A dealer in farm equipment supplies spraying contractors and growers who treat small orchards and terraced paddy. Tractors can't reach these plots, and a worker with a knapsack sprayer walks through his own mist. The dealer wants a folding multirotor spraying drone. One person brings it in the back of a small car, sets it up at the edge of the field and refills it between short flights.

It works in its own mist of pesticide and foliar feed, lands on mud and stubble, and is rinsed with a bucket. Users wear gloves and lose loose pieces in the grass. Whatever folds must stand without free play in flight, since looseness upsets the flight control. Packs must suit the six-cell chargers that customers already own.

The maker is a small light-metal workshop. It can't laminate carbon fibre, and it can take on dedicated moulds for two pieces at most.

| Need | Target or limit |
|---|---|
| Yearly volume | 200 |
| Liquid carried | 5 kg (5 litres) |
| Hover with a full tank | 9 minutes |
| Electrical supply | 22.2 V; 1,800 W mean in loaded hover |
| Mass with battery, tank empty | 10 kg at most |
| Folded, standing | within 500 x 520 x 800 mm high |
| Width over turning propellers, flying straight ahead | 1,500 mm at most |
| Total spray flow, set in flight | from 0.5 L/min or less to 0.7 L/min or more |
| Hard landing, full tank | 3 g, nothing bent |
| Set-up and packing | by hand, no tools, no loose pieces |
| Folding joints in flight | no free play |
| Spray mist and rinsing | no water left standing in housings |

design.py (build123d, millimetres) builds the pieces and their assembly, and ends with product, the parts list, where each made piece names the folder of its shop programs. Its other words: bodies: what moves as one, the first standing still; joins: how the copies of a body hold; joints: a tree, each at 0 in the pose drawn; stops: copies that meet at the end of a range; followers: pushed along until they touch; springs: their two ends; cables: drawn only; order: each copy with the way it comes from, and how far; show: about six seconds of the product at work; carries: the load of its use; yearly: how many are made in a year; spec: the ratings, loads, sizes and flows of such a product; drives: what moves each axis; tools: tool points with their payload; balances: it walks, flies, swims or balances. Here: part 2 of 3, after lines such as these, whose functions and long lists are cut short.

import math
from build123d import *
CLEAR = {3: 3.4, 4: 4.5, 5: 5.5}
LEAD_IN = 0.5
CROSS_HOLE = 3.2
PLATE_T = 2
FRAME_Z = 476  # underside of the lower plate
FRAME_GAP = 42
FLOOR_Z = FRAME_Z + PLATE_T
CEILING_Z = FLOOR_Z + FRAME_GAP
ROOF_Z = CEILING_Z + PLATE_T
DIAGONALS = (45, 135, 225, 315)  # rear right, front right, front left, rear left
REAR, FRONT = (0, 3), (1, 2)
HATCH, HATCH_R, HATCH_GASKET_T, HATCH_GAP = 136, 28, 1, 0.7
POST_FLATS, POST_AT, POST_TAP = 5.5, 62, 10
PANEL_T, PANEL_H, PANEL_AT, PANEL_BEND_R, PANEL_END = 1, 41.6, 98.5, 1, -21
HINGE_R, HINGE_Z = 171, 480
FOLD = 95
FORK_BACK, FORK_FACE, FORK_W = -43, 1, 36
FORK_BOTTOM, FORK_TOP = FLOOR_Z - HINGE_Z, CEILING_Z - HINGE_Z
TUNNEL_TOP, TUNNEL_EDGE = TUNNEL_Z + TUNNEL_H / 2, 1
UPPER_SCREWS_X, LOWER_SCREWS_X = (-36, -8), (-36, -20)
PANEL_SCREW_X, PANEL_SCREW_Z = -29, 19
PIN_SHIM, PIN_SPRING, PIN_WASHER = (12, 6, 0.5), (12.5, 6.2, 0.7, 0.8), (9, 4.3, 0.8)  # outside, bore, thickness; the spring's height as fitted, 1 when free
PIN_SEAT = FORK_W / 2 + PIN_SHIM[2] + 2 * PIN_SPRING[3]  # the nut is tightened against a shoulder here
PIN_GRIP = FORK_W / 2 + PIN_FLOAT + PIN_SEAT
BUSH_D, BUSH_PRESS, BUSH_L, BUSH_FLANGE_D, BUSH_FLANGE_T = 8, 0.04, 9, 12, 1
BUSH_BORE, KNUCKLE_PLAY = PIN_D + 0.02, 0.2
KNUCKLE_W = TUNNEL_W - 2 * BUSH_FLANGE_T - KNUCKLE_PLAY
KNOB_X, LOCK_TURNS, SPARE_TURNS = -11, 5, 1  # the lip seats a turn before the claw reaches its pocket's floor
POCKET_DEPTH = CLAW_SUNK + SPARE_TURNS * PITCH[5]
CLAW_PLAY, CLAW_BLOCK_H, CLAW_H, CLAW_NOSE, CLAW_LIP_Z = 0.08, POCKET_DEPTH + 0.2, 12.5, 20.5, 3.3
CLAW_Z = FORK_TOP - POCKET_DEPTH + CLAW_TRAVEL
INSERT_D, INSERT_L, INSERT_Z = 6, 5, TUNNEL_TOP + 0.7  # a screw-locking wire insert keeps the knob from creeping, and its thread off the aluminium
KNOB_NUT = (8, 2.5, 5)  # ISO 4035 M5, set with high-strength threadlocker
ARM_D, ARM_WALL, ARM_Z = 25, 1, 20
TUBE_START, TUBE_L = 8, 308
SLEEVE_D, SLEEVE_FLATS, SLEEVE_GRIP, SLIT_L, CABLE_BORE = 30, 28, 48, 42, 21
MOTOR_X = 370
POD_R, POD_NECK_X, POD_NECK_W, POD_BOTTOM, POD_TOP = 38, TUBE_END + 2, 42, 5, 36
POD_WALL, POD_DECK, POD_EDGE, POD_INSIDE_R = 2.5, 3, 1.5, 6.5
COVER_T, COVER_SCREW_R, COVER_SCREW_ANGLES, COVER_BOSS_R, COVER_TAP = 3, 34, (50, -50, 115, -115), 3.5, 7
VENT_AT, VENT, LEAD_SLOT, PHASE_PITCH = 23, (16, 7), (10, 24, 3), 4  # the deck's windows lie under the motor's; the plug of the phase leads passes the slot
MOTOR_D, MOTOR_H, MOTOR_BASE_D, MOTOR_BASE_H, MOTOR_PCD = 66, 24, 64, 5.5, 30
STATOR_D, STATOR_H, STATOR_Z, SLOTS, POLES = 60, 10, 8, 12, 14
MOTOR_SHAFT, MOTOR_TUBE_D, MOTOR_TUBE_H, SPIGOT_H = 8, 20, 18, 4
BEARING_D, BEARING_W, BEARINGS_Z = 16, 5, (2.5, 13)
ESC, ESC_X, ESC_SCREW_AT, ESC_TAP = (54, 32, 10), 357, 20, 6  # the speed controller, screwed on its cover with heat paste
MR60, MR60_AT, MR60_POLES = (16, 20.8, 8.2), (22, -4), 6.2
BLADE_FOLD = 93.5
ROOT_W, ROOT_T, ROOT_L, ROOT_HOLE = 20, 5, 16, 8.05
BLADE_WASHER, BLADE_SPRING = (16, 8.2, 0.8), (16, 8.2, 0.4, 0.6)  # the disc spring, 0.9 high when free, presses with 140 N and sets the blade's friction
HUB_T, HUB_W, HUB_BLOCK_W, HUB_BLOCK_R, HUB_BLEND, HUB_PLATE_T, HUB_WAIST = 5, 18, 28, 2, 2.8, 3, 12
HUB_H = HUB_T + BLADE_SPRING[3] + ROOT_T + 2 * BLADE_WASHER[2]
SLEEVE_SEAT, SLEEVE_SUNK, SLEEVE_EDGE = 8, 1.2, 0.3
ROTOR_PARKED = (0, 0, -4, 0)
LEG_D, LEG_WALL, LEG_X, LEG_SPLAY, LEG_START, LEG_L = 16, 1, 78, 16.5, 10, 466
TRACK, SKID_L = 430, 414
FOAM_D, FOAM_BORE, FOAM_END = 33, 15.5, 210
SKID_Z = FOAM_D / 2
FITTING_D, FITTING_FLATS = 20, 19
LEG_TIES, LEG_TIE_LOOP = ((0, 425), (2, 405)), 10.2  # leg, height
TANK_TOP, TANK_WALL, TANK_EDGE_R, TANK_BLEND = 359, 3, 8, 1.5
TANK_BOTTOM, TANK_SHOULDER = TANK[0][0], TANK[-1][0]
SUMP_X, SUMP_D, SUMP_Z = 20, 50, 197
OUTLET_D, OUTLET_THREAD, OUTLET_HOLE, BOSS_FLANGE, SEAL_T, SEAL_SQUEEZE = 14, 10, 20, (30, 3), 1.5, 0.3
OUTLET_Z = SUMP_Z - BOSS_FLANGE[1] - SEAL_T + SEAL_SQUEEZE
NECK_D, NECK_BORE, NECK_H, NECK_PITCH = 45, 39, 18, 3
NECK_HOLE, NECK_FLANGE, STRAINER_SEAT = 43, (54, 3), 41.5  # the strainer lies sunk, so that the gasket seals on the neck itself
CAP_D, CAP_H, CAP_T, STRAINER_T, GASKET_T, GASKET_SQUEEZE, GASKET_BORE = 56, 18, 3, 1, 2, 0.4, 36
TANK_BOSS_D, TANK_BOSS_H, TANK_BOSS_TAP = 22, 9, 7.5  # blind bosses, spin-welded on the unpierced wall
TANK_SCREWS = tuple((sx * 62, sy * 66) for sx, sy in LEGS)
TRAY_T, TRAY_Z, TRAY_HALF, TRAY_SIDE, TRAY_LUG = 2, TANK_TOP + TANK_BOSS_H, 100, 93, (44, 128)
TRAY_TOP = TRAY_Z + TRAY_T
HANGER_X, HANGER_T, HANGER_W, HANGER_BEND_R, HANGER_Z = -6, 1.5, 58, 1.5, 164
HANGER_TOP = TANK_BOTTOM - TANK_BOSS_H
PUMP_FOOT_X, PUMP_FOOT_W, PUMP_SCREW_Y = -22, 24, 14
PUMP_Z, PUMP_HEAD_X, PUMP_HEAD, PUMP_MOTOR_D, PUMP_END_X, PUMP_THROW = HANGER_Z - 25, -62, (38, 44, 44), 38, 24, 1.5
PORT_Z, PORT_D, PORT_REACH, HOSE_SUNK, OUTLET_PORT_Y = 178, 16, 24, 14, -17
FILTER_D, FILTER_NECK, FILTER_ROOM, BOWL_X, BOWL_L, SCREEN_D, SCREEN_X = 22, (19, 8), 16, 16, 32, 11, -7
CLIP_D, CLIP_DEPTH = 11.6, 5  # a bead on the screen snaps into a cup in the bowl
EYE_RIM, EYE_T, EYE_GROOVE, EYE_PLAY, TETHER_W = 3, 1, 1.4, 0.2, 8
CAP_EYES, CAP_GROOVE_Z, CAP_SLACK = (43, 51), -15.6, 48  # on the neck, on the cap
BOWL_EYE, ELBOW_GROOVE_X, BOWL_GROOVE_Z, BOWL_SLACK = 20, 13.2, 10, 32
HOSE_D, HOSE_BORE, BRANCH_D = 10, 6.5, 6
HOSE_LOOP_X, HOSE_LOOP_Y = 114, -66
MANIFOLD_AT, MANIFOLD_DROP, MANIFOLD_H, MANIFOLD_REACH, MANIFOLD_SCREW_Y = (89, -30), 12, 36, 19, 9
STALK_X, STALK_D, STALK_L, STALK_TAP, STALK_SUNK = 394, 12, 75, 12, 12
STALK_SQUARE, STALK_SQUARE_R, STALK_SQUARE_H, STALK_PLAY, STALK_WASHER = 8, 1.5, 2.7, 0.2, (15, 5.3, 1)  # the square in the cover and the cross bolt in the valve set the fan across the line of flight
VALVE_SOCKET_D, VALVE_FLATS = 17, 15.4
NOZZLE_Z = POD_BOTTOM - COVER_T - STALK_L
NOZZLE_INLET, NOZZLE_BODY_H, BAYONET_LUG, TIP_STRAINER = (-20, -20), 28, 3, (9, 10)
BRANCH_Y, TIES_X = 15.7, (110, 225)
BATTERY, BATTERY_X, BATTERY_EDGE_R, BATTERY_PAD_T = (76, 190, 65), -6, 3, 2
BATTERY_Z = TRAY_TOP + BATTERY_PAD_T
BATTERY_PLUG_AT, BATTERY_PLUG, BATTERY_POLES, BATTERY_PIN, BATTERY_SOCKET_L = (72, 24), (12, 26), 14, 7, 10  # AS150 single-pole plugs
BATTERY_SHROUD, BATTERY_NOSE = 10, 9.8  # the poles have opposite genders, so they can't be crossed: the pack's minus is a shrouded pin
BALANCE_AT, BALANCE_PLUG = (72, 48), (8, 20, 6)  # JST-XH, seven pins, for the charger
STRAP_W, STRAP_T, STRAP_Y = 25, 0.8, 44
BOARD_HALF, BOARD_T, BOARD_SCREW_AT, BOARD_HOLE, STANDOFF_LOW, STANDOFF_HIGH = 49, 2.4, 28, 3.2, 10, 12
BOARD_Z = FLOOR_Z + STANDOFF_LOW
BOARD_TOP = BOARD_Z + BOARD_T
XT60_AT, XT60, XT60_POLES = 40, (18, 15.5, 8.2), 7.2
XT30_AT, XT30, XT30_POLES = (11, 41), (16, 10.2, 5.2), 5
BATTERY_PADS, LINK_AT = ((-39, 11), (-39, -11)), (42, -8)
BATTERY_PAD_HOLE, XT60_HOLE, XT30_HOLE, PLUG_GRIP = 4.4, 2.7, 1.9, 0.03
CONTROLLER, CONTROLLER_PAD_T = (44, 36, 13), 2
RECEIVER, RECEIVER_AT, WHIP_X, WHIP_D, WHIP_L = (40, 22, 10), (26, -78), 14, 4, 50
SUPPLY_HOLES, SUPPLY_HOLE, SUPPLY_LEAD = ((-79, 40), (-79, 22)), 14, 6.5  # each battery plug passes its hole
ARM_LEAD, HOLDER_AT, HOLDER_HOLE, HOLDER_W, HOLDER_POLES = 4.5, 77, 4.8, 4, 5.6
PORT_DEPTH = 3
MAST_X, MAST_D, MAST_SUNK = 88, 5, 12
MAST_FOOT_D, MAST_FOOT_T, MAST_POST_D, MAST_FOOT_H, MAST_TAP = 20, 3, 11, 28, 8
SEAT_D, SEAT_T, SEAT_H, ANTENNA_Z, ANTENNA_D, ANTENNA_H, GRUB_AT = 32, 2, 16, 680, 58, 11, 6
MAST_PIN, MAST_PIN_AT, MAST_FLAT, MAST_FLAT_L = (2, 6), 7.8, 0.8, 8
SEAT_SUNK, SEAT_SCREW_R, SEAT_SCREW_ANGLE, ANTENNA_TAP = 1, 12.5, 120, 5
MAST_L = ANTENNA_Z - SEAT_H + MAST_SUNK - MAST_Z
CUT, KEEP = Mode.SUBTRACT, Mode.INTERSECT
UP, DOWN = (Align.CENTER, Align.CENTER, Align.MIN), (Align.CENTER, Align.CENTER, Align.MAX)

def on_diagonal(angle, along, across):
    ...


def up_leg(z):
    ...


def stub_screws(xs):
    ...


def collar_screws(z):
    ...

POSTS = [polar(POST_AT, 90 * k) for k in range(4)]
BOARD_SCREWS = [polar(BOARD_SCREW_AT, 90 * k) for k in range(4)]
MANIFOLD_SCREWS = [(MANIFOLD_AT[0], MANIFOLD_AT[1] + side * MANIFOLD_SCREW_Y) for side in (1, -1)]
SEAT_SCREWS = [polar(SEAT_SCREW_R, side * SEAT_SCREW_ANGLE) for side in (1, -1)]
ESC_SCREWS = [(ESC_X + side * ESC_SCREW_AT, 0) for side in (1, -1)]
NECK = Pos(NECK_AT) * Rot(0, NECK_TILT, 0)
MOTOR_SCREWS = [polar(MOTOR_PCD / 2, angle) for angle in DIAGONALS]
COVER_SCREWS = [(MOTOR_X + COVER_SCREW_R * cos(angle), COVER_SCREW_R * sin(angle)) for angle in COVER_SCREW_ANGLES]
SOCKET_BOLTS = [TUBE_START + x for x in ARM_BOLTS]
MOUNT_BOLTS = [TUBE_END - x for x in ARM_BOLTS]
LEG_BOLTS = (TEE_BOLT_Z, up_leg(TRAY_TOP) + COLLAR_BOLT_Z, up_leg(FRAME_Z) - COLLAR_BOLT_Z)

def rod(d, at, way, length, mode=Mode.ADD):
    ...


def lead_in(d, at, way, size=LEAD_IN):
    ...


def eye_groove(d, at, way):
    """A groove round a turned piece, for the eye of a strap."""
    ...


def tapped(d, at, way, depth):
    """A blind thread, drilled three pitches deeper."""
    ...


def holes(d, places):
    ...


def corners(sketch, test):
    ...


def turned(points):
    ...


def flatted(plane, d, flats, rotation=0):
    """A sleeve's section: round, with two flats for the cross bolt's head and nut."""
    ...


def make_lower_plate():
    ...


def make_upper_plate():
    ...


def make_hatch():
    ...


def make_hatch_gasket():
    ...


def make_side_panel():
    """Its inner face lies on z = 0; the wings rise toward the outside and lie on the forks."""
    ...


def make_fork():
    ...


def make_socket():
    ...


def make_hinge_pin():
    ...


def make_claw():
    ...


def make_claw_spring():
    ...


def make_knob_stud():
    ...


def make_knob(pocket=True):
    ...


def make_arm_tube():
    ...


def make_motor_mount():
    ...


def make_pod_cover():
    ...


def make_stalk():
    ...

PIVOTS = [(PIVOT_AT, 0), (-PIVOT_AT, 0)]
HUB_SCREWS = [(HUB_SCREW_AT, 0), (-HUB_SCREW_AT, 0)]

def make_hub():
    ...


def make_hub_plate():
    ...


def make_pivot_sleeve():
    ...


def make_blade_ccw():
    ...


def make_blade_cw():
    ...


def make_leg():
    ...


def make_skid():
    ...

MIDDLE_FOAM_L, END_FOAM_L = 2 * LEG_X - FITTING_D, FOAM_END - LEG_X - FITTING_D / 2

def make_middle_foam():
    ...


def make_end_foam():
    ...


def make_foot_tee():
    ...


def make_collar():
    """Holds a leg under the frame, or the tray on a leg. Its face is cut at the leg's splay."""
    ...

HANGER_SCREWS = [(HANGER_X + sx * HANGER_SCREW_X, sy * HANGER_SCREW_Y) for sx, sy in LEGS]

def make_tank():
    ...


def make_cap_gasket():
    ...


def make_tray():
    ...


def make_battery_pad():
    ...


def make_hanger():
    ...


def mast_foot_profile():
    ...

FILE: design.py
def mast_socket(top):
    rod(MAST_D + 0.1, (0, 0, top), (0, 0, -1), MAST_SUNK, CUT)
    lead_in(MAST_D + 0.1, (0, 0, top), (0, 0, -1))
    rod(3, (0, 0, top - GRUB_AT), (1, 0, 0), MAST_POST_D, CUT)


def make_mast_foot():
    with BuildPart() as foot:
        revolve(turned(mast_foot_profile()), Axis.Z)
        mast_socket(MAST_FOOT_H)
        tapped(4, (0, 0, 0), (0, 0, 1), MAST_TAP + 1)
        rod(MAST_PIN[0], (0, MAST_PIN_AT, 0), (0, 0, 1), MAST_FOOT_H, CUT)
    return foot.part


def seat_profile():
    disc, post = SEAT_D / 2, MAST_POST_D / 2
    return [(0, 0), (disc, 0), (disc, SEAT_T), (post + 3.5, SEAT_T), (post, SEAT_T + 5), (post, SEAT_H - 3), (post - 1.5, SEAT_H), (0, SEAT_H)]


def make_antenna_seat():
    with BuildPart() as seat:
        revolve(turned(seat_profile()), Axis.Z)
        mast_socket(SEAT_H)
        for x, y in SEAT_SCREWS:
            rod(CLEAR[3], (x, y, 0), (0, 0, 1), SEAT_T, CUT)
    return seat.part


MAST_FLATS_Z = (MAST_SUNK - GRUB_AT, MAST_L - MAST_SUNK + GRUB_AT)


def make_mast():
    with BuildPart() as mast:
        Cylinder(MAST_D / 2, MAST_L, align=UP)
        with Locations(*[(MAST_D / 2, 0, z) for z in MAST_FLATS_Z]):
            Box(2 * MAST_FLAT, MAST_D, MAST_FLAT_L, mode=CUT)
    return mast.part


def make_board():
    with BuildPart() as board:
        with BuildSketch():
            RegularPolygon(BOARD_HALF, 8, major_radius=False, rotation=22.5)
            holes(BOARD_HOLE, BOARD_SCREWS)
            holes(BATTERY_PAD_HOLE, BATTERY_PADS)
            holes(XT60_HOLE, [on_diagonal(angle, XT60_AT, side * XT60_POLES / 2) for angle in DIAGONALS for side in (1, -1)])
            holes(XT30_HOLE, [(XT30_AT[0] + side * XT30_POLES / 2, XT30_AT[1]) for side in (1, -1)])
        extrude(amount=BOARD_T)
    return board.part


# ---------------------------------------------------------------- bought units; their windings, valves and circuits are drawn as plain solids

def make_motor_base():
    with BuildPart() as base:
        Cylinder(MOTOR_BASE_D / 2, MOTOR_BASE_H, align=UP)
        chamfer(base.edges().sort_by(Axis.Z)[0], 1.5)
        Cylinder(MOTOR_TUBE_D / 2, MOTOR_TUBE_H, align=UP)
        Cylinder(BEARING_D / 2 - 1, MOTOR_TUBE_H, align=UP, mode=CUT)  # the lip between the bearings
        rod(BEARING_D, (0, 0, 0), (0, 0, 1), BEARINGS_Z[0] + BEARING_W, CUT)
        rod(BEARING_D, (0, 0, BEARINGS_Z[1]), (0, 0, 1), BEARING_W, CUT)
        with BuildSketch():
            with Locations(*MOTOR_SCREWS):
                Circle(2)
            with PolarLocations(VENT_AT, 4):  # the air comes in by these, and the phase leads leave by the outer one
                SlotOverall(*VENT, rotation=90)
        extrude(amount=MOTOR_BASE_H, mode=CUT)
    return base.part


def make_motor_stator():
    with BuildPart() as stator:
        with BuildSketch(Plane.XY.offset(STATOR_Z)):
            Circle(STATOR_D / 2)
            Circle(STATOR_D / 2 - 1.5, mode=CUT)
            with PolarLocations(STATOR_D / 2 - 1, SLOTS, 180 / SLOTS):
                Rectangle(4, 2.5, mode=CUT)
            with PolarLocations(STATOR_D / 2 - 9, SLOTS):
                Rectangle(16, 4)
            Circle(MOTOR_TUBE_D / 2 + 5)
            Circle(MOTOR_TUBE_D / 2, mode=CUT)
        extrude(amount=STATOR_H)
        with Locations((0, 0, STATOR_Z + STATOR_H / 2)):
            with PolarLocations(STATOR_D / 2 - 8, SLOTS):  # the coils
                Box(11, 8, STATOR_H + 3)
    return stator.part


def make_motor_bell():
    r, skirt, top, hub = MOTOR_D / 2, MOTOR_BASE_H + 0.6, MOTOR_H - 1.5, MOTOR_TUBE_H + 0.5
    shaft, groove = MOTOR_SHAFT / 2 - 0.01, BEARINGS_Z[0] - 0.95
    with BuildPart() as bell:
        revolve(turned([(0, 0.5), (shaft, 0.5), (shaft, groove), (3.5, groove), (3.5, BEARINGS_Z[0]), (shaft, BEARINGS_Z[0]), (shaft, MOTOR_TUBE_H), (5, MOTOR_TUBE_H), (5, hub), (13, hub),
                        (13, top - 2.5), (r - 1.2, top - 2.5), (r - 1.2, skirt), (r, skirt), (r, top - 2), (r - 2, top), (14, top), (13, MOTOR_H), (shaft, MOTOR_H),
                        (shaft, MOTOR_H + SPIGOT_H - LEAD_IN), (shaft - LEAD_IN, MOTOR_H + SPIGOT_H), (0, MOTOR_H + SPIGOT_H)]), Axis.Z)
        with Locations((0, 0, STATOR_Z + STATOR_H / 2)):
            with PolarLocations(STATOR_D / 2 + 1.2, POLES):  # the magnets
                Box(1.6, 10, STATOR_H + 1)
        with BuildSketch(Plane.XY.offset(hub)):
            with PolarLocations(r - 10, 6, 30):  # cooling windows
                SlotOverall(17, 10, rotation=90)
            with Locations(*HUB_SCREWS):
                Circle(1.5)
        extrude(amount=MOTOR_H - hub, mode=CUT)
    return bell.part


def cased(length, width, height, corner=3):
    with BuildPart() as case:
        with BuildSketch():
            RectangleRounded(length, width, corner)
        extrude(amount=height)
        chamfer(case.faces().sort_by(Axis.Z)[-1].edges(), 0.8)
    return case.part


PHASE_SOCKET = Pos(*MR60_AT, ESC[2]) * Rot(0, 0, 180)


def make_speed_controller():
    """With a keyed socket for the motor's three leads, and two threads in its aluminium base."""
    case, socket = cased(*ESC), PHASE_SOCKET * board_socket(MR60)
    with BuildPart() as controller:
        add([case, socket])
        for side in (1, -1):
            rod(3, (side * ESC_SCREW_AT, 0, 0), (0, 0, 1), ESC_TAP, CUT)
    return controller.part


def make_flight_controller():
    """With a row of sockets in each end and in one side."""
    length, width, height = CONTROLLER
    case = cased(*CONTROLLER)
    with BuildPart() as controller:
        add(case)
        with Locations((length / 2, 0, height / 2), (-length / 2, 0, height / 2)):
            Box(2 * PORT_DEPTH, width - 8, height - 5, mode=CUT)
        with Locations((0, -width / 2, height / 2)):
            Box(width - 8, 2 * PORT_DEPTH, height - 5, mode=CUT)
    return controller.part


def make_receiver():
    case = cased(*RECEIVER)
    with BuildPart() as receiver:
        add(case)
        rod(WHIP_D, (WHIP_X, 0, 0), (0, 0, -1), WHIP_L)
    return receiver.part


def make_antenna():
    with BuildPart() as antenna:
        Cylinder(ANTENNA_D / 2, ANTENNA_H, align=UP)
        fillet(antenna.faces().sort_by(Axis.Z)[-1].edges(), 6)
        chamfer(antenna.faces().sort_by(Axis.Z)[0].edges(), 1)
        rod(SEAT_D + 0.3, (0, 0, 0), (0, 0, 1), SEAT_SUNK, CUT)
        for x, y in SEAT_SCREWS:
            rod(3, (x, y, SEAT_SUNK), (0, 0, 1), ANTENNA_TAP, CUT)
    return antenna.part


def board_socket(size):
    """An XT socket lying on the board: its pins at the origin, its keyed nose toward +x."""
    length, width, height = size
    with BuildPart() as socket:
        with Locations((-2.5, 0, 0)):
            Box(length - 6.5, width, height, align=(Align.MIN, Align.CENTER, Align.MIN))
        extrude(keyed(length - 9, width - 2 + PLUG_GRIP, height - 2 + PLUG_GRIP, height / 2), amount=6.5)
    return socket.part


def keyed(x, width, height, z):
    with BuildSketch(Plane(origin=(x, 0, z), x_dir=(0, 1, 0), z_dir=(1, 0, 0))) as section:
        Rectangle(width, height)
        chamfer(section.vertices().group_by(Axis.X)[0], height / 3.5)
    return section.sketch


def board_plug(size):
    length, width, height = size
    with BuildPart() as plug:
        with Locations((length - 9, 0, 0)):
            Box(length, width, height, align=(Align.MIN, Align.CENTER, Align.MIN))
        extrude(keyed(length - 9, width - 2, height - 2, height / 2), amount=7, mode=CUT)
    return plug.part


BATTERY_SOCKETS = [(-BATTERY[0] / 2 - BATTERY_SOCKET_L, BATTERY_PLUG_AT[0] + side * BATTERY_POLES / 2, BATTERY_PLUG_AT[1]) for side in (1, -1)]


def make_battery():
    """The sockets of its two power leads and of its balance lead are drawn against the pack"""
    with BuildPart() as battery:
        Box(*BATTERY, align=UP)
        fillet(battery.edges(), BATTERY_EDGE_R)
        for mouth in BATTERY_SOCKETS:
            rod(BATTERY_PLUG[0], mouth, (1, 0, 0), BATTERY_SOCKET_L)
        plus, minus = BATTERY_SOCKETS
        rod(BATTERY_PIN, plus, (1, 0, 0), BATTERY_SOCKET_L, CUT)
        rod(BATTERY_SHROUD, minus, (1, 0, 0), BATTERY_SOCKET_L, CUT)
        rod(BATTERY_PIN + PLUG_GRIP, Vector(minus) + Vector(BATTERY_SOCKET_L, 0, 0), (-1, 0, 0), BATTERY_SOCKET_L - 2)
        with Locations((-BATTERY[0] / 2, *BALANCE_AT)):
            Box(*BALANCE_PLUG, align=(Align.MAX, Align.CENTER, Align.CENTER))
    return battery.part


def make_battery_plug():
    d, length = BATTERY_PLUG
    with BuildPart() as plug:
        rod(d, (0, 0, 0), (-1, 0, 0), length)
        chamfer(plug.faces().sort_by(Axis.X)[0].edges(), 2)
        rod(BATTERY_PIN + PLUG_GRIP, (0, 0, 0), (1, 0, 0), BATTERY_SOCKET_L - 1)
    return plug.part


def make_battery_minus_plug():
    d, length = BATTERY_PLUG
    with BuildPart() as plug:
        rod(d, (0, 0, 0), (-1, 0, 0), length)
        chamfer(plug.faces().sort_by(Axis.X)[0].edges(), 2)
        rod(BATTERY_NOSE, (0, 0, 0), (1, 0, 0), BATTERY_SOCKET_L - 1)
        rod(BATTERY_PIN, (0, 0, 0), (1, 0, 0), BATTERY_SOCKET_L - 1, CUT)
    return plug.part


def make_strap():
    height = BATTERY_Z + BATTERY[2] - TRAY_Z
    with BuildPart() as strap:
        with BuildSketch(Plane.XZ) as loop:
            with Locations((0, height / 2)):
                Rectangle(BATTERY[0] + 2 * STRAP_T, height + 2 * STRAP_T)
                Rectangle(BATTERY[0], height, mode=CUT)
            fillet(corners(loop, lambda x, z: abs(z - height) < 0.01), BATTERY_EDGE_R)
            fillet(corners(loop, lambda x, z: z > height + STRAP_T / 2), BATTERY_EDGE_R + STRAP_T)
        extrude(amount=STRAP_W / 2, both=True)
    return strap.part


def push_in_port(at, way, reach, hose):
    """A push-in socket for a hose of that diameter, with its release ring."""
    rod(hose + 6, at, way, reach - 3)
    rod(hose + 3, at, way, reach)


def push_in_bore(at, way, reach, hose):
    rod(hose * 0.65, at, way, reach, CUT)
    rod(hose, Vector(at) + Vector(way) * reach, -Vector(way), HOSE_SUNK * hose / HOSE_D, CUT)


def make_outlet_boss():
    """Spin-weld boss, M14 x 1.5; the origin is on the tank's outer face."""
    bore, pilot, flange, face = OUTLET_D / 2, OUTLET_HOLE / 2 - 0.2, BOSS_FLANGE[0] / 2, -BOSS_FLANGE[1]
    with BuildPart() as boss:
        revolve(turned([(bore, face), (flange - 1, face), (flange, face + 1), (flange, 0), (pilot, 0), (pilot, face + OUTLET_THREAD - LEAD_IN), (pilot - LEAD_IN, face + OUTLET_THREAD), (bore, face + OUTLET_THREAD)]), Axis.Z)
    return boss.part


FILTER_AXIS = PORT_Z - OUTLET_Z


def make_outlet():
    """Swivel elbow, M14 x 1.5, for 10 mm hose, which is the head of the suction filter; the origin is on the shoulder that bears on its seal."""
    port, back = (0, 0, FILTER_AXIS), SCREEN_X - 3
    with BuildPart() as elbow:
        with BuildSketch():
            RegularPolygon(11, 6, major_radius=False)
        extrude(amount=-5)
        rod(OUTLET_D, (0, 0, 0), (0, 0, 1), OUTLET_THREAD)
        rod(PORT_D + 1, (0, 0, 0), (0, 0, -1), -FILTER_AXIS)
        rod(FILTER_D, (back, 0, FILTER_AXIS), (1, 0, 0), BOWL_X - back)
        rod(FILTER_NECK[0], (BOWL_X, 0, FILTER_AXIS), (1, 0, 0), FILTER_NECK[1])
        push_in_port(port, (-1, 0, 0), PORT_REACH, HOSE_D)
        push_in_bore(port, (-1, 0, 0), PORT_REACH, HOSE_D)
        rod(SCREEN_D, (SCREEN_X, 0, FILTER_AXIS), (1, 0, 0), BOWL_L, CUT)
        rod(FILTER_ROOM, (SCREEN_X + 3, 0, FILTER_AXIS), (1, 0, 0), BOWL_L, CUT)
        rod(8, port, (0, 0, 1), 40, CUT)
        eye_groove(BOWL_EYE, (ELBOW_GROOVE_X, 0, FILTER_AXIS), (1, 0, 0))
    return elbow.part


def make_filter_bowl():
    """It unscrews by hand, to clean the screen and to drain the tank."""
    r, neck, room = FILTER_D / 2, FILTER_NECK[0] / 2, FILTER_ROOM / 2
    cup, bead, floor = SCREEN_D / 2, CLIP_D / 2, BOWL_L - 2
    with BuildPart() as bowl:
        revolve(turned([(neck, 0), (r, 0), (r, floor), (r - 2, BOWL_L), (0, BOWL_L), (0, floor), (cup, floor), (cup, floor - 3), (bead, floor - 3), (bead, floor - 4), (cup, floor - 4),
                        (cup, floor - CLIP_DEPTH), (room, floor - CLIP_DEPTH), (room, FILTER_NECK[1]), (neck, FILTER_NECK[1])]), Axis.Z)
        eye_groove(BOWL_EYE, (0, 0, BOWL_GROOVE_Z), (0, 0, 1))
        with Locations((0, 0, BOWL_L)):
            with PolarLocations(r + 1, 8):
                Cylinder(2, BOWL_L / 2, align=DOWN, mode=CUT)
    return bowl.part


def screen_cage(d, length, window):
    """A thimble, open at z = 0. The stainless mesh over its two windows isn't drawn"""
    with BuildPart() as cage:
        Cylinder(d / 2, length, align=UP)
        Cylinder(d / 2 - 1, length - 1, align=UP, mode=CUT)
        with Locations((0, 0, (length + 1) / 2)):
            Box(d, window, length - 5, mode=CUT)
    return cage.part


def make_filter_screen():
    length = BOWL_X + BOWL_L - 2 - SCREEN_X
    cage, bead = screen_cage(SCREEN_D, length, 6.5), ring(CLIP_D, SCREEN_D - 1, 1)
    with BuildPart() as screen:
        add([cage, Pos(0, 0, length - 4) * bead])
    return screen.part


def make_tip_strainer():
    d, length = TIP_STRAINER
    cage, flange = screen_cage(d - 2.5, length - 1, 3), ring(d, d - 4.5, 1)
    with BuildPart() as strainer:
        add([cage, flange])
    return strainer.part


PUMP_INLET, PUMP_OUTLET = (PUMP_HEAD_X, 0, PORT_Z), (PUMP_HEAD_X, OUTLET_PORT_Y - 1, PORT_Z)
PUMP_CRANK_X = PUMP_HEAD_X + PUMP_HEAD[0] / 2


def make_pump():
    """Diaphragm pump, in the product's coordinates: head with its two ports, motor can and foot."""
    head_top = PUMP_Z + PUMP_HEAD[2] / 2
    with BuildPart() as pump:
        with Locations((PUMP_HEAD_X, -3, PUMP_Z)):
            Box(PUMP_HEAD[0], PUMP_HEAD[1] + 6, PUMP_HEAD[2])
        fillet(pump.edges().filter_by(Axis.Z), 5)
        rod(PUMP_MOTOR_D, (PUMP_CRANK_X, 0, PUMP_Z), (1, 0, 0), PUMP_END_X - PUMP_CRANK_X)
        with Locations((PUMP_FOOT_X, 0, HANGER_Z)):
            Box(PUMP_FOOT_W, 2 * PUMP_SCREW_Y + 10, 14, align=DOWN)
        for port, way in ((PUMP_INLET, (1, 0, 0)), (PUMP_OUTLET, (0, -1, 0))):
            rod(PORT_D + 1, (*port[:2], head_top), (0, 0, 1), PORT_Z + 9 - head_top)
            push_in_port(port, way, PORT_REACH, HOSE_D)
        for port, way in ((PUMP_INLET, (1, 0, 0)), (PUMP_OUTLET, (0, -1, 0))):
            push_in_bore(port, way, PORT_REACH, HOSE_D)
            rod(7, (*port[:2], PORT_Z + 3.5), (0, 0, -1), PORT_Z + 9 - head_top, CUT)
        with Locations((PUMP_HEAD_X, OUTLET_PORT_Y / 2, head_top - 6)):  # the chamber over the diaphragm
            Cylinder(13.5, 4, mode=CUT)
        rod(24, (PUMP_CRANK_X + 4, 0, PUMP_Z), (1, 0, 0), PUMP_END_X - PUMP_CRANK_X - 9, CUT)
        rod(20, (PUMP_HEAD_X - 6, 0, PUMP_Z), (1, 0, 0), 12, CUT)
        rod(2, (PUMP_HEAD_X, 0, PUMP_Z), (0, 0, -1), PUMP_HEAD[2], CUT)  # the crankcase's breather
        rod(4, (PUMP_HEAD_X, 0, PUMP_Z), (1, 0, 0), PUMP_END_X - PUMP_HEAD_X, CUT)
        for side in (1, -1):
            rod(4, (PUMP_FOOT_X, side * PUMP_SCREW_Y, HANGER_Z), (0, 0, -1), 8, CUT)
    return pump.part


def make_pump_rotor():
    with BuildPart() as rotor:
        rod(3.96, (PUMP_HEAD_X, 0, PUMP_Z), (1, 0, 0), PUMP_END_X - PUMP_HEAD_X + 1)
        rod(23, (PUMP_CRANK_X + 4.1, 0, PUMP_Z), (1, 0, 0), PUMP_END_X - PUMP_CRANK_X - 9.2)
        rod(15, (PUMP_HEAD_X - 4, 0, PUMP_Z + PUMP_THROW), (1, 0, 0), 8)  # the eccentric
    return rotor.part


def hose(points, radius):
    with BuildPart() as part:
        with BuildLine() as path:
            FilletPolyline(*points, radius=radius) if radius else Line(*points)
        with BuildSketch(Plane(origin=path.line @ 0, z_dir=path.line % 0)):
            Circle(HOSE_D / 2)
            Circle(HOSE_BORE / 2, mode=CUT)
        sweep(path=path.line)
    return part.part


def make_suction_hose():
    return hose([(SUMP_X - PORT_REACH + HOSE_SUNK, 0, PORT_Z), (PUMP_HEAD_X + PORT_REACH - HOSE_SUNK, 0, PORT_Z)], 0)


def make_pressure_hose():
    x, y = HOSE_LOOP_X, HOSE_LOOP_Y
    start, end = PUMP_OUTLET[1] - PORT_REACH + HOSE_SUNK, FRAME_Z - MANIFOLD_H + HOSE_SUNK
    return hose([(PUMP_HEAD_X, start, PORT_Z), (PUMP_HEAD_X, y - 8, PORT_Z), (x - 65, y - 8, PORT_Z), (x - 18, y - 4, PORT_Z + 22), (x, y, PORT_Z + 66), (x, y, TRAY_TOP), (*MANIFOLD_AT, end - 34), (*MANIFOLD_AT, end)], [30, 60, 60, 60, 50, 36])


def make_manifold():
    """Push-in tee with a mounting foot: 10 mm in from below, two 6 mm out."""
    middle = (0, 0, -MANIFOLD_DROP)
    with BuildPart() as tee:
        Box(PORT_D + 1, 2 * MANIFOLD_SCREW_Y + 8, MANIFOLD_DROP, align=DOWN)
        push_in_port(middle, (0, 0, -1), MANIFOLD_H - MANIFOLD_DROP, HOSE_D)
        for side in (1, -1):
            push_in_port((0, 0, -MANIFOLD_DROP - 1), (0, side, 0), MANIFOLD_REACH, BRANCH_D)
        push_in_bore((0, 0, 2 - MANIFOLD_DROP), (0, 0, -1), MANIFOLD_H - MANIFOLD_DROP + 2, HOSE_D)
        for side in (1, -1):
            push_in_bore((0, 0, -MANIFOLD_DROP - 1), (0, side, 0), MANIFOLD_REACH, BRANCH_D)
            rod(3, (0, side * MANIFOLD_SCREW_Y, 0), (0, 0, -1), 7, CUT)
    return tee.part


def make_nozzle_body():
    """Anti-drip valve with a socket for the stalk and a 6 mm push-in inlet."""
    inlet = (0, 0, NOZZLE_INLET[1])
    with BuildPart() as body:
        Cylinder(7.5, NOZZLE_BODY_H + 6, align=DOWN)
        extrude(flatted(Plane.XY, VALVE_SOCKET_D, VALVE_FLATS), amount=-STALK_SUNK)
        rod(BAYONET_LUG, (0, -9.5, -NOZZLE_BODY_H - 3), (0, 1, 0), 19)  # the bayonet's lugs hold the fan in line with the cross bolt
        push_in_port(inlet, (-1, 0, 0), -NOZZLE_INLET[0], BRANCH_D)
        rod(11, inlet, (1, 0, 0), 12)
        rod(15, (10, 0, NOZZLE_INLET[1]), (1, 0, 0), 10)  # the valve's diaphragm cap
        push_in_bore(inlet, (-1, 0, 0), -NOZZLE_INLET[0], BRANCH_D)
        rod(5, (0, 0, NOZZLE_INLET[1] + 3), (0, 0, -1), NOZZLE_BODY_H, CUT)
        rod(TIP_STRAINER[0], (0, 0, -NOZZLE_BODY_H - 6), (0, 0, 1), TIP_STRAINER[1], CUT)
        rod(STALK_D + 0.1, (0, 0, 0), (0, 0, -1), STALK_SUNK, CUT)
        rod(CROSS_HOLE, (0, -VALVE_SOCKET_D, -STALK_SUNK / 2), (0, 1, 0), 2 * VALVE_SOCKET_D, CUT)
    return body.part


def make_nozzle_cap():
    """Bayonet cap with a flat fan tip."""
    with BuildPart() as cap:
        Cylinder(10, 9, align=DOWN)
        with PolarLocations(10, 6):
            Cylinder(1.5, 9, align=DOWN)
        Cylinder(4.5, 13, align=DOWN)
        Cylinder(7.55, 6, align=DOWN, mode=CUT)
        rod(BAYONET_LUG + 0.1, (0, -11, -3), (0, 1, 0), 22, CUT)
        Cylinder(0.6, 13, align=DOWN, mode=CUT)
        with Locations((0, 0, -13)):
            Box(1, 10, 3, mode=CUT)
    return cap.part


def make_hose_tie():
    with BuildPart() as tie:
        with BuildSketch(Plane.YZ):
            for grow, mode in ((1.2, Mode.ADD), (0, CUT)):
                Circle(ARM_D / 2 + grow, mode=mode)
                with Locations((BRANCH_Y, 0)):
                    Circle(BRANCH_D / 2 + 0.4 + grow, mode=mode)
        extrude(amount=2.4, both=True)
    return tie.part


def make_leg_tie():
    with BuildPart() as tie:
        with BuildSketch():
            for grow, mode in ((1, Mode.ADD), (0, CUT)):
                Circle(LEG_D / 2 + grow, mode=mode)
                with Locations((-LEG_TIE_LOOP, 0)):
                    Circle(2.4 + grow, mode=mode)
        extrude(amount=1.8, both=True)
    return tie.part


def make_lead_holder():
    """A stand-off clip that snaps into the lower plate and grips an arm's two cores behind their plug."""
    r, height = HOLDER_HOLE / 2 - 0.05, BOARD_TOP + XT60[2] / 2 - FLOOR_Z
    with BuildPart() as holder:
        revolve(turned([(0, -PLATE_T - 4), (r - 0.8, -PLATE_T - 4), (r + 0.45, -PLATE_T), (r, -PLATE_T), (r, 0), (r + 2.5, 0), (r + 2.5, 1), (HOLDER_W / 2, 2), (HOLDER_W / 2, height - ARM_LEAD), (0, height - ARM_LEAD)]), Axis.Z)
        Box(2 * HOLDER_HOLE, 1.5, PLATE_T + 5, align=DOWN, mode=CUT)
        with BuildSketch(Plane.YZ):
            with Locations((0, height)):
                RectangleRounded(HOLDER_POLES + ARM_LEAD + 3, 2 * ARM_LEAD, 3)
                SlotCenterToCenter(HOLDER_POLES, ARM_LEAD, mode=CUT)
                Rectangle(ARM_LEAD - 1, ARM_LEAD, align=(Align.CENTER, Align.MIN), mode=CUT)
        extrude(amount=HOLDER_W / 2, both=True)
    return holder.part


def make_neck():
    """Spin-weld filler neck; the origin is on the tank's outer face."""
    bore, pilot, flange, top = NECK_BORE / 2, NECK_HOLE / 2 - 0.2, NECK_FLANGE[0] / 2, NECK_H
    with BuildPart() as neck:
        revolve(turned([(bore, -TANK_WALL), (pilot - LEAD_IN, -TANK_WALL), (pilot, LEAD_IN - TANK_WALL), (pilot, 0), (flange, 0), (flange, NECK_FLANGE[1] - 1), (CAP_EYES[0] / 2, NECK_FLANGE[1]), (CAP_EYES[0] / 2, NECK_FLANGE[1] + EYE_GROOVE), (NECK_D / 2, NECK_FLANGE[1] + EYE_GROOVE), (NECK_D / 2, top), (bore, top)]), Axis.Z)
        rod(STRAINER_SEAT, (0, 0, top), (0, 0, -1), STRAINER_T, CUT)
    return neck.part


def make_cap():
    with BuildPart() as cap:
        Cylinder(CAP_D / 2, CAP_H, align=DOWN)
        fillet(cap.faces().sort_by(Axis.Z)[-1].edges(), 2)
        with PolarLocations(CAP_D / 2 + 2, 12):
            Cylinder(4, CAP_H, align=DOWN, mode=CUT)
        Cylinder(6, 3, align=UP)  # vent valve
        rod(NECK_D, (0, 0, -CAP_T), (0, 0, -1), CAP_H, CUT)
        Cylinder(0.75, 2 * CAP_H, mode=CUT)
        eye_groove(CAP_EYES[1], (0, 0, CAP_GROOVE_Z), (0, 0, 1))
    return cap.part


def tether(eyes, rise, slack):
    """A strip of rubber sheet with an eye at each end, folded double; the loop is its slack."""
    fold = (rise + EYE_T) / 2
    with BuildPart() as strap:
        with BuildSketch(Plane.XZ):
            with Locations((slack, fold)):
                Circle(fold)
                Circle(fold - EYE_T, mode=CUT)
                Rectangle(2 * fold, 3 * fold, align=(Align.MIN, Align.CENTER), mode=KEEP)
        extrude(amount=TETHER_W / 2, both=True)
        for eye, z in zip(eyes, (0, rise)):
            with BuildSketch(Plane.XY.offset(z)):
                Circle(eye / 2 + EYE_RIM)
                Rectangle(slack, TETHER_W, align=(Align.MIN, Align.CENTER))
                Circle(eye / 2, mode=CUT)
            extrude(amount=EYE_T)
    return strap.part


def make_cap_strap():
    return tether(CAP_EYES, CAP_TOP + CAP_GROOVE_Z - NECK_FLANGE[1], CAP_SLACK)


def make_bowl_strap():
    return tether((BOWL_EYE, BOWL_EYE), BOWL_X + BOWL_GROOVE_Z - ELBOW_GROOVE_X, BOWL_SLACK)


def make_strainer():
    """The 40 mesh gauze over its slots isn't drawn"""
    rim, bore = STRAINER_SEAT / 2 - 0.25, NECK_BORE / 2 - 1
    with BuildPart() as strainer:
        revolve(turned([(0, -40), (bore - 3, -40), (bore, 0), (rim, 0), (rim, STRAINER_T), (bore - 1, STRAINER_T), (bore - 4, -39), (0, -39)]), Axis.Z)
        with Locations((0, 0, -40)):
            with GridLocations(4, 0, 5, 1):
                Box(1.5, 20, 4, mode=CUT)
    return strainer.part


# ---------------------------------------------------------------- standard parts

def ring(outside, bore, height):
    with BuildPart() as part:
        Cylinder(outside / 2, height, align=UP)
        Cylinder(bore / 2, height, align=UP, mode=CUT)
    return part.part


def hex_socket(flats, top, depth):
    with BuildSketch(Plane.XY.offset(top)) as socket:
        RegularPolygon(flats / 2, 6, major_radius=False)
    extrude(socket.sketch, amount=-depth, mode=CUT)


def button_screw(d, length):
    """ISO 7380."""
    head, height, key = {3: (5.7, 1.65, 2), 4: (7.6, 2.2, 2.5), 5: (9.5, 2.75, 3)}[d]
    with BuildPart() as screw:
        revolve(turned([(0, -length), (0.38 * d, -length), (d / 2, 0.12 * d - length), (d / 2, 0), (head / 2, 0), (head / 2, 0.15 * height), (0.44 * head, 0.45 * height), (0.34 * head, 0.78 * height), (0.22 * head, height), (0, height)]), Axis.Z)
        hex_socket(key, height, 0.65 * height)
    return screw.part


def cap_screw(length):
    """ISO 4762 M3."""
    with BuildPart() as screw:
        revolve(turned([(0, -length), (1.15, -length), (1.5, 0.36 - length), (1.5, 0), (2.75, 0), (2.75, 2.7), (2.5, 3), (0, 3)]), Axis.Z)
        hex_socket(2.5, 3, 1.65)
    return screw.part


def make_pivot_bolt():
    """ISO 10642 M4 x 22."""
    with BuildPart() as screw:
        revolve(turned([(0, -22), (1.6, -22), (2, -21.6), (2, -2.48), (4.48, 0), (0, 0)]), Axis.Z)
        hex_socket(2.5, 0, 1.75)
    return screw.part


def make_grub_screw():
    """ISO 4026 M3 x 4."""
    with BuildPart() as screw:
        revolve(turned([(0, -4), (1.15, -4), (1.5, -3.64), (1.5, 0), (0, 0)]), Axis.Z)
        hex_socket(1.5, 0, 1.2)
    return screw.part


def hexagon(flats, height, d, crown=0, stud=0):
    with BuildPart() as part:
        with BuildSketch():
            RegularPolygon(flats / 2, 6, major_radius=False)
        extrude(amount=height)
        if crown:
            rod(0.94 * flats, (0, 0, height), (0, 0, 1), crown)
        rod(d, (0, 0, height + crown), (0, 0, -1), 7 if stud else height + crown, CUT)
        if stud:
            rod(d, (0, 0, 0), (0, 0, -1), stud)
    return part.part


def lock_nut(d):
    """ISO 10511."""
    flats, height, crown = {3: (5.5, 2.4, 1.6), 4: (7, 3.2, 1.8)}[d]
    return hexagon(flats, height, d, crown)


def make_post():
    with BuildPart() as post:
        with BuildSketch():
            RegularPolygon(POST_FLATS / 2, 6, major_radius=False)
        extrude(amount=FRAME_GAP)
        rod(3, (0, 0, 0), (0, 0, 1), POST_TAP, CUT)
        rod(3, (0, 0, FRAME_GAP), (0, 0, -1), POST_TAP, CUT)
    return post.part


def make_bush():
    bore, seat, flange = BUSH_BORE / 2, (BUSH_D + BUSH_PRESS) / 2, BUSH_FLANGE_D / 2
    with BuildPart() as bush:
        revolve(turned([(bore, -BUSH_L), (seat - 0.3, -BUSH_L), (seat, 0.5 - BUSH_L), (seat, 0), (flange, 0), (flange, BUSH_FLANGE_T), (bore, BUSH_FLANGE_T)]), Axis.Z)
    return bush.part


def disc_spring(outside, bore, thickness, height):
    """DIN 2093, as fitted; its rim stands on z = 0."""
    with BuildPart() as disc:
        revolve(turned([(outside / 2, 0), (outside / 2, thickness), (bore / 2, height), (bore / 2, height - thickness)]), Axis.Z)
    return disc.part


def make_mast_pin():
    """ISO 8752."""
    d, length = MAST_PIN
    with BuildPart() as pin:
        Cylinder(d / 2 + 0.02, length, align=DOWN)
        chamfer(pin.edges().filter_by(GeomType.CIRCLE), 0.2)
        Cylinder(d / 2 - 0.4, length, align=DOWN, mode=CUT)
        Box(0.25, d, length, align=(Align.CENTER, Align.MIN, Align.MAX), mode=CUT)
    return pin.part


def make_tank_boss():
    """Spin-weld boss with a blind M5 insert; the origin is on the tank's outer face."""
    foot, top = TANK_BOSS_D / 2, TANK_BOSS_D / 2 - 4
    with BuildPart() as boss:
        revolve(turned([(0, 0), (foot, 0), (foot, 2.5), (top + 0.5, 4), (top, TANK_BOSS_H), (0, TANK_BOSS_H)]), Axis.Z)
        rod(5, (0, 0, TANK_BOSS_H), (0, 0, -1), TANK_BOSS_TAP, CUT)
    return boss.part


def grommet(hole):
    r, bore, lip = hole / 2, hole / 2 - 1.5, hole / 2 + 2
    with BuildPart() as part:
        revolve(turned([(bore + 0.8, -1.5), (lip - 0.8, -1.5), (lip, 0), (r, 0), (r, PLATE_T), (lip, PLATE_T), (lip - 0.8, PLATE_T + 1.5), (bore + 0.8, PLATE_T + 1.5), (bore, PLATE_T), (bore, 0)]), Axis.Z)
    return part.part

def make_lead_bushing():
    """Its four tongues pinch the lead, and their barbs snap through the plate."""
    r, bore = SUPPLY_HOLE / 2 - 0.05, SUPPLY_LEAD / 2
    with BuildPart() as bushing:
        revolve(turned([(bore, -4), (r + 0.5, -4), (r + 1.2, -3), (r + 1.2, 0), (r, 0), (r, PLATE_T), (r + 0.45, PLATE_T), (r - 0.8, PLATE_T + 4), (bore, PLATE_T + 4)]), Axis.Z)
        with PolarLocations(0, 2, 0, 180):
            Box(2 * SUPPLY_HOLE, 1.5, PLATE_T + 5, align=UP, mode=CUT)
    return bushing.part


def make_skid_plug():
    with BuildPart() as plug:
        revolve(turned([(0, 3), (6.5, 3), (7.7, 2), (7.7, 0), (7.25, 0), (7.25, -9), (6.2, -11), (5, -11), (5, 1), (0, 1)]), Axis.Z)
    return plug.part


def e_clip(outside, groove, thickness):
    """DIN 6799, open toward +x."""
    with BuildPart() as clip:
        with BuildSketch():
            Circle(outside / 2)
            Circle(groove / 2, mode=CUT)
            Rectangle(outside, 0.83 * groove, align=(Align.MIN, Align.CENTER), mode=CUT)
        extrude(amount=thickness)
    return clip.part


# ---------------------------------------------------------------- places

FOUR = range(4)
FLIP = Rot(180, 0, 0)
FORKS = [Rot(0, 0, angle) * Pos(HINGE_R, 0, HINGE_Z) for angle in DIAGONALS]
ARMS = [fork * Pos(0, -KNUCKLE_PLAY / 2, 0) * Rot(0, FOLD, 0) for fork in FORKS]
PIN_ENDS = [fork * Rot(90, 0, 0) for fork in FORKS]  # z runs along the pin, toward its nut
MOTORS = [arm * Pos(MOTOR_X, 0, POD_TOP) for arm in ARMS]
HUBS = [motor * Pos(0, 0, MOTOR_H) * Rot(0, 0, 90 + parked) for motor, parked in zip(MOTORS, ROTOR_PARKED)]
WASHERS_Z = (HUB_T + BLADE_SPRING[3], HUB_H - BLADE_WASHER[2])
ROOT_Z = WASHERS_Z[1] - ROOT_T / 2
BLADES = [[hub * Pos(x, y, ROOT_Z) * Rot(0, 0, angle) for (x, y), angle in zip(PIVOTS, (BLADE_FOLD, 180 - BLADE_FOLD))] for hub in HUBS]
NOZZLES = [ARMS[k] * Pos(STALK_X, 0, NOZZLE_Z) * Rot(0, 0, -DIAGONALS[k]) for k in REAR]  # in flight, their fans lie along y
ESCS = [arm * Pos(ESC_X, 0, POD_BOTTOM) for arm in ARMS]
FILTER = Pos(SUMP_X, 0, PORT_Z) * Rot(0, 90, 0)
SKIDS = [Rot(0, 0, angle) * Pos(0, TRACK / 2, SKID_Z) * Rot(LEG_SPLAY, 0, 0) for angle in (0, 180)]
FEET = [skid * Pos(x, 0, 0) for skid in SKIDS for x in (LEG_X, -LEG_X)]
TRAY_COLLARS = [foot * Pos(0, 0, up_leg(TRAY_TOP)) * FLIP for foot in FEET]
FRAME_COLLARS = [foot * Pos(0, 0, up_leg(FRAME_Z)) for foot in FEET]
GEAR_BOLTS = [foot * Pos(0, 0, z) * Rot(-90, 0, 0) for z in (0, *LEG_BOLTS) for foot in FEET]  # z points outboard
ARM_BOLT_PLACES = [arm * Pos(x, 0, ARM_Z) for arm in ARMS for x in SOCKET_BOLTS + MOUNT_BOLTS]
XT60S = [Rot(0, 0, angle) * Pos(XT60_AT, 0, BOARD_TOP) for angle in DIAGONALS]
XT30_PLACE = Pos(*XT30_AT, BOARD_TOP) * Rot(0, 0, 90)
BATTERY_PLACE = Pos(BATTERY_X, 0, BATTERY_Z)
CAP_TOP = NECK_H + GASKET_T - GASKET_SQUEEZE + CAP_T
HATCH_Z = ROOF_Z + HATCH_GAP

if __name__ == "__main__":
    fork, socket, bush, pin, claw, spring = make_fork(), make_socket(), make_bush(), make_hinge_pin(), make_claw(), make_claw_spring()
    knob, stud, panel, post, tube, mount, cover = make_knob(), make_knob_stud(), make_side_panel(), make_post(), make_arm_tube(), make_motor_mount(), make_pod_cover()
    hub, hub_plate, sleeve, blade_ccw, blade_cw, stalk = make_hub(), make_hub_plate(), make_pivot_sleeve(), make_blade_ccw(), make_blade_cw(), make_stalk()
    leg, skid, tee, collar, middle_foam, end_foam = make_leg(), make_skid(), make_foot_tee(), make_collar(), make_middle_foam(), make_end_foam()
    motor_base, stator, bell, bearing, clip = make_motor_base(), make_motor_stator(), make_motor_bell(), ring(BEARING_D, MOTOR_SHAFT, BEARING_W), e_clip(14, 7, 0.9)
    esc, phase_plug, xt60_socket, xt60_plug, strap, tie = make_speed_controller(), board_plug(MR60), board_socket(XT60), board_plug(XT60), make_strap(), make_hose_tie()
    nozzle_body, nozzle_cap, tip_strainer, skid_plug, tank_boss = make_nozzle_body(), make_nozzle_cap(), make_tip_strainer(), make_skid_plug(), make_tank_boss()
    holder, leg_tie, battery_plug, insert, knob_nut = make_lead_holder(), make_leg_tie(), make_battery_plug(), ring(INSERT_D, 5, INSERT_L), hexagon(*KNOB_NUT)
    m3x6, m3x8, m3x12, m4x8, m4x10, m5x8, m5x12 = (button_screw(*size) for size in ((3, 6), (3, 8), (3, 12), (4, 8), (4, 10), (5, 8), (5, 12)))
    m3x20, m3x25, m3x35, pivot_bolt, grub = cap_screw(20), cap_screw(25), cap_screw(35), make_pivot_bolt(), make_grub_screw()
    nut3, nut4, pin_shim, pin_washer, blade_washer, stalk_washer = lock_nut(3), lock_nut(4), ring(*PIN_SHIM), ring(*PIN_WASHER), ring(*BLADE_WASHER), ring(*STALK_WASHER)
    pin_spring, blade_spring = disc_spring(*PIN_SPRING), disc_spring(*BLADE_SPRING)
    low_standoff, high_standoff = hexagon(5.5, STANDOFF_LOW, 3), hexagon(5.5, STANDOFF_HIGH, 3, stud=6)
    panels = [Rot(0, 0, 90 * k) * Pos(0, -PANEL_AT, HINGE_Z + PANEL_SCREW_Z) * Rot(90, 0, 0) for k in FOUR]

    assembly = Compound(children=[
        Pos(0, 0, FRAME_Z) * make_lower_plate(),  # Lower plate-1
        Pos(0, 0, CEILING_Z) * make_upper_plate(),  # Upper plate-1
        Pos(0, 0, ROOF_Z) * make_hatch_gasket(),  # Hatch gasket-1
        Pos(0, 0, HATCH_Z) * make_hatch(),  # Hatch-1
        *[Pos(x, y, FLOOR_Z) * post for x, y in POSTS],  # Post
        *[place * panel for place in panels],  # Side panel
        *[place * fork for place in FORKS],  # Hinge fork
        *[Pos(x, y, FRAME_Z) * FLIP * m3x8 for x, y in stub_screws(LOWER_SCREWS_X) + POSTS],  # Lower plate screw
        *[Pos(x, y, ROOF_Z) * m3x8 for x, y in stub_screws(UPPER_SCREWS_X)],  # Upper plate screw
        *[Pos(x, y, HATCH_Z + PLATE_T) * m3x12 for x, y in POSTS],  # Hatch screw
        *[place * Pos(PANEL_SCREW_X, side * (FORK_W / 2 + PANEL_T), PANEL_SCREW_Z) * Rot(-90 * side, 0, 0) * m3x6 for place in FORKS for side in (1, -1)],  # Panel screw
        *[place * Pos(0, 0, PIN_SEAT - PIN_GRIP) * FLIP * pin for place in PIN_ENDS],  # Hinge pin
        *[place * Pos(0, 0, FORK_W / 2) * pin_shim for place in PIN_ENDS],  # Pin shim
        *[place * Pos(0, 0, PIN_SEAT - PIN_SPRING[3]) * Rot(angle, 0, 0) * pin_spring for place in PIN_ENDS for angle in (180, 0)],  # Pin spring
        *[place * Pos(0, 0, PIN_SEAT) * pin_washer for place in PIN_ENDS],  # Pin washer
        *[place * Pos(0, 0, PIN_SEAT + PIN_WASHER[2]) * nut4 for place in PIN_ENDS],  # Pin nut
        *[place * Pos(KNOB_X, 0, INSERT_Z) * insert for place in FORKS],  # Knob insert
        *[place * Pos(KNOB_X, 0, FORK_TOP - POCKET_DEPTH) * spring for place in FORKS],  # Claw spring
        *[place * Pos(KNOB_X, 0, CLAW_Z) * claw for place in FORKS],  # Lock claw
        *[place * Pos(KNOB_X, 0, CLAW_Z + CLAW_H) * knob for place in FORKS],  # Lock knob
        *[place * Pos(KNOB_X, 0, CLAW_Z + CLAW_H) * stud for place in FORKS],  # Knob stud
        *[place * Pos(KNOB_X, 0, TUNNEL_TOP) * FLIP * knob_nut for place in FORKS],  # Knob nut
        *[arm * socket for arm in ARMS],  # Arm socket
        *[arm * Pos(0, side * KNUCKLE_W / 2, 0) * Rot(-90 * side, 0, 0) * bush for arm in ARMS for side in (1, -1)],  # Hinge bush
        *[arm * Pos(TUBE_START, 0, ARM_Z) * tube for arm in ARMS],  # Arm tube
        *[ARMS[k] * mount for k in FRONT],  # Front motor mount
        *[ARMS[k] * mount for k in REAR],  # Rear motor mount
        *[place * Pos(0, 0, SLEEVE_FLATS / 2) * m3x35 for place in ARM_BOLT_PLACES],  # Arm bolt
        *[place * Pos(0, 0, -SLEEVE_FLATS / 2) * FLIP * nut3 for place in ARM_BOLT_PLACES],  # Arm nut
        *[arm * Pos(0, 0, POD_BOTTOM - COVER_T) * cover for arm in ARMS],  # Pod cover
        *[arm * Pos(x, y, POD_BOTTOM - COVER_T) * FLIP * m3x8 for arm in ARMS for x, y in COVER_SCREWS],  # Cover screw
        *[place * esc for place in ESCS],  # Speed controller
        *[arm * Pos(x, y, POD_BOTTOM - COVER_T) * FLIP * m3x8 for arm in ARMS for x, y in ESC_SCREWS],  # Controller screw
        *[place * PHASE_SOCKET * phase_plug for place in ESCS],  # Motor plug MR60
        *[motor * motor_base for motor in MOTORS],  # Motor base
        *[motor * stator for motor in MOTORS],  # Motor stator
        *[place * Pos(0, 0, -MOTOR_H) * bell for place in HUBS],  # Motor bell
        *[motor * Pos(0, 0, z) * bearing for motor in MOTORS for z in BEARINGS_Z],  # Motor bearing
        *[place * Pos(0, 0, BEARINGS_Z[0] - 0.93 - MOTOR_H) * clip for place in HUBS],  # Motor shaft clip
        *[motor * Pos(x, y, -POD_DECK) * FLIP * m4x8 for motor in MOTORS for x, y in MOTOR_SCREWS],  # Motor screw
        *[place * hub for place in HUBS],  # Propeller hub
        *[place * Pos(0, 0, HUB_H) * hub_plate for place in HUBS],  # Hub plate
        *[place * Pos(x, y, HUB_H + HUB_PLATE_T) * m3x20 for place in HUBS for x, y in HUB_SCREWS],  # Hub screw
        *[place * Pos(x, y, 0) * FLIP * pivot_bolt for place in HUBS for x, y in PIVOTS],  # Blade bolt
        *[place * Pos(x, y, HUB_H + HUB_PLATE_T) * nut4 for place in HUBS for x, y in PIVOTS],  # Blade nut
        *[place * Pos(x, y, z) * blade_washer for place in HUBS for x, y in PIVOTS for z in WASHERS_Z],  # Blade washer
        *[place * Pos(x, y, HUB_T) * blade_spring for place in HUBS for x, y in PIVOTS],  # Blade spring
        *[place * Pos(x, y, HUB_T - SLEEVE_SUNK) * sleeve for place in HUBS for x, y in PIVOTS],  # Pivot sleeve
        *[place * blade_ccw for pair in BLADES[0::2] for place in pair],  # Blade CCW
        *[place * blade_cw for pair in BLADES[1::2] for place in pair],  # Blade CW
        *[place * Pos(0, 0, STALK_L) * stalk for place in NOZZLES],  # Nozzle stalk
        *[place * Pos(0, 0, STALK_L + COVER_T) * stalk_washer for place in NOZZLES],  # Stalk washer
        *[place * Pos(0, 0, STALK_L + COVER_T + STALK_WASHER[2]) * m5x12 for place in NOZZLES],  # Stalk screw
        *[place * Pos(0, VALVE_FLATS / 2, -STALK_SUNK / 2) * Rot(-90, 0, 0) * m3x20 for place in NOZZLES],  # Nozzle bolt
        *[place * Pos(0, -VALVE_FLATS / 2, -STALK_SUNK / 2) * Rot(90, 0, 0) * nut3 for place in NOZZLES],  # Nozzle nut
        *[place * Pos(0, 0, -NOZZLE_BODY_H - 6) * tip_strainer for place in NOZZLES],  # Tip strainer
        *[place * nozzle_body for place in NOZZLES],  # Nozzle valve
        *[place * Pos(0, 0, -NOZZLE_BODY_H) * nozzle_cap for place in NOZZLES],  # Nozzle cap
        *[ARMS[k] * Pos(x, 0, ARM_Z) * Rot(0 if k else 180, 0, 0) * tie for k in REAR for x in TIES_X],  # Hose tie
        *[foot * leg for foot in FEET],  # Leg
        *[foot * tee for foot in FEET],  # Foot tee
        *[FEET[i] * Pos(0, 0, up_leg(z)) * leg_tie for i, z in LEG_TIES],  # Leg tie
        *[place * skid for place in SKIDS],  # Skid
        *[place * Pos(-MIDDLE_FOAM_L / 2, 0, 0) * Rot(0, 90, 0) * middle_foam for place in SKIDS],  # Middle foam
        *[place * Rot(0, 90 * side, 0) * Pos(0, 0, FOAM_END - END_FOAM_L) * end_foam for place in SKIDS for side in (1, -1)],  # End foam
        *[place * Rot(0, 90 * side, 0) * Pos(0, 0, SKID_L / 2) * skid_plug for place in SKIDS for side in (1, -1)],  # Skid plug
        *[place * collar for place in TRAY_COLLARS + FRAME_COLLARS],  # Leg collar
        *[place * Pos(0, 0, FITTING_FLATS / 2) * m3x25 for place in GEAR_BOLTS],  # Leg bolt
        *[place * Pos(0, 0, -FITTING_FLATS / 2) * FLIP * nut3 for place in GEAR_BOLTS],  # Leg nut
        *[Pos(x, y, TRAY_Z) * FLIP * m4x10 for x, y in collar_screws(TRAY_TOP)],  # Tray screw
        *[Pos(x, y, FLOOR_Z) * m4x10 for x, y in collar_screws(FRAME_Z)],  # Collar screw
        Pos(0, 0, TRAY_Z) * make_tray(),  # Battery tray-1
        Pos(0, 0, 0) * make_tank(),  # Tank-1
        *[Pos(x, y, TANK_TOP) * tank_boss for x, y in TANK_SCREWS],  # Tank boss
        *[Pos(x, y, TANK_BOTTOM) * FLIP * tank_boss for x, y in HANGER_SCREWS],  # Tank boss
        *[Pos(x, y, TRAY_TOP) * m5x8 for x, y in TANK_SCREWS],  # Tank screw
        *[Pos(x, y, HANGER_TOP - HANGER_T) * FLIP * m5x8 for x, y in HANGER_SCREWS],  # Tank screw
        NECK * make_neck(),  # Filler neck-1
        NECK * Pos(0, 0, NECK_H - STRAINER_T) * make_strainer(),  # Strainer-1
        NECK * Pos(0, 0, NECK_H) * make_cap_gasket(),  # Cap gasket-1
        NECK * Pos(0, 0, CAP_TOP) * make_cap(),  # Tank cap-1
        NECK * Pos(0, 0, NECK_FLANGE[1] + EYE_PLAY) * make_cap_strap(),  # Cap strap-1
        Pos(SUMP_X, 0, SUMP_Z) * make_outlet_boss(),  # Outlet boss-1
        Pos(SUMP_X, 0, OUTLET_Z) * ring(22, OUTLET_D, SEAL_T),  # Outlet seal-1
        Pos(SUMP_X, 0, OUTLET_Z) * make_outlet(),  # Outlet elbow-1
        FILTER * Pos(0, 0, SCREEN_X) * make_filter_screen(),  # Filter screen-1
        FILTER * Pos(0, 0, BOWL_X) * make_filter_bowl(),  # Filter bowl-1
        FILTER * Pos(0, 0, ELBOW_GROOVE_X + EYE_PLAY) * make_bowl_strap(),  # Bowl strap-1
        Pos(HANGER_X, 0, HANGER_Z) * make_hanger(),  # Pump hanger-1
        Pos(0, 0, 0) * make_pump(),  # Pump-1
        Pos(0, 0, 0) * make_pump_rotor(),  # Pump rotor-1
        *[Pos(PUMP_FOOT_X, side * PUMP_SCREW_Y, HANGER_Z + HANGER_T) * m4x8 for side in (1, -1)],  # Pump screw
        Pos(0, 0, 0) * make_suction_hose(),  # Suction hose-1
        Pos(0, 0, 0) * make_pressure_hose(),  # Pressure hose-1
        Pos(*MANIFOLD_AT, FRAME_Z) * make_manifold(),  # Hose tee-1
        *[Pos(x, y, FLOOR_Z) * m3x8 for x, y in MANIFOLD_SCREWS],  # Hose tee screw
        Pos(BATTERY_X, 0, TRAY_TOP) * make_battery_pad(),  # Battery pad-1
        BATTERY_PLACE * make_battery(),  # Battery-1
        BATTERY_PLACE * Pos(BATTERY_SOCKETS[0]) * battery_plug,  # Battery plug-1
        BATTERY_PLACE * Pos(BATTERY_SOCKETS[1]) * make_battery_minus_plug(),  # Battery minus plug-1
        *[Pos(BATTERY_X, side * STRAP_Y, TRAY_Z) * strap for side in (1, -1)],  # Battery strap
        *[Pos(x, y, FLOOR_Z) * low_standoff for x, y in BOARD_SCREWS],  # Board standoff
        *[Pos(x, y, FRAME_Z) * FLIP * m3x6 for x, y in BOARD_SCREWS],  # Standoff screw
        Pos(0, 0, BOARD_Z) * make_board(),  # Distribution board-1
        *[place * xt60_socket for place in XT60S],  # Arm socket XT60
        *[place * xt60_plug for place in XT60S],  # Arm plug XT60
        *[Rot(0, 0, angle) * Pos(HOLDER_AT, 0, FLOOR_Z) * holder for angle in DIAGONALS],  # Lead holder
        XT30_PLACE * board_socket(XT30),  # Pump socket XT30-1
        XT30_PLACE * board_plug(XT30),  # Pump plug XT30-1
        *[Pos(x, y, BOARD_TOP) * high_standoff for x, y in BOARD_SCREWS],  # Deck standoff
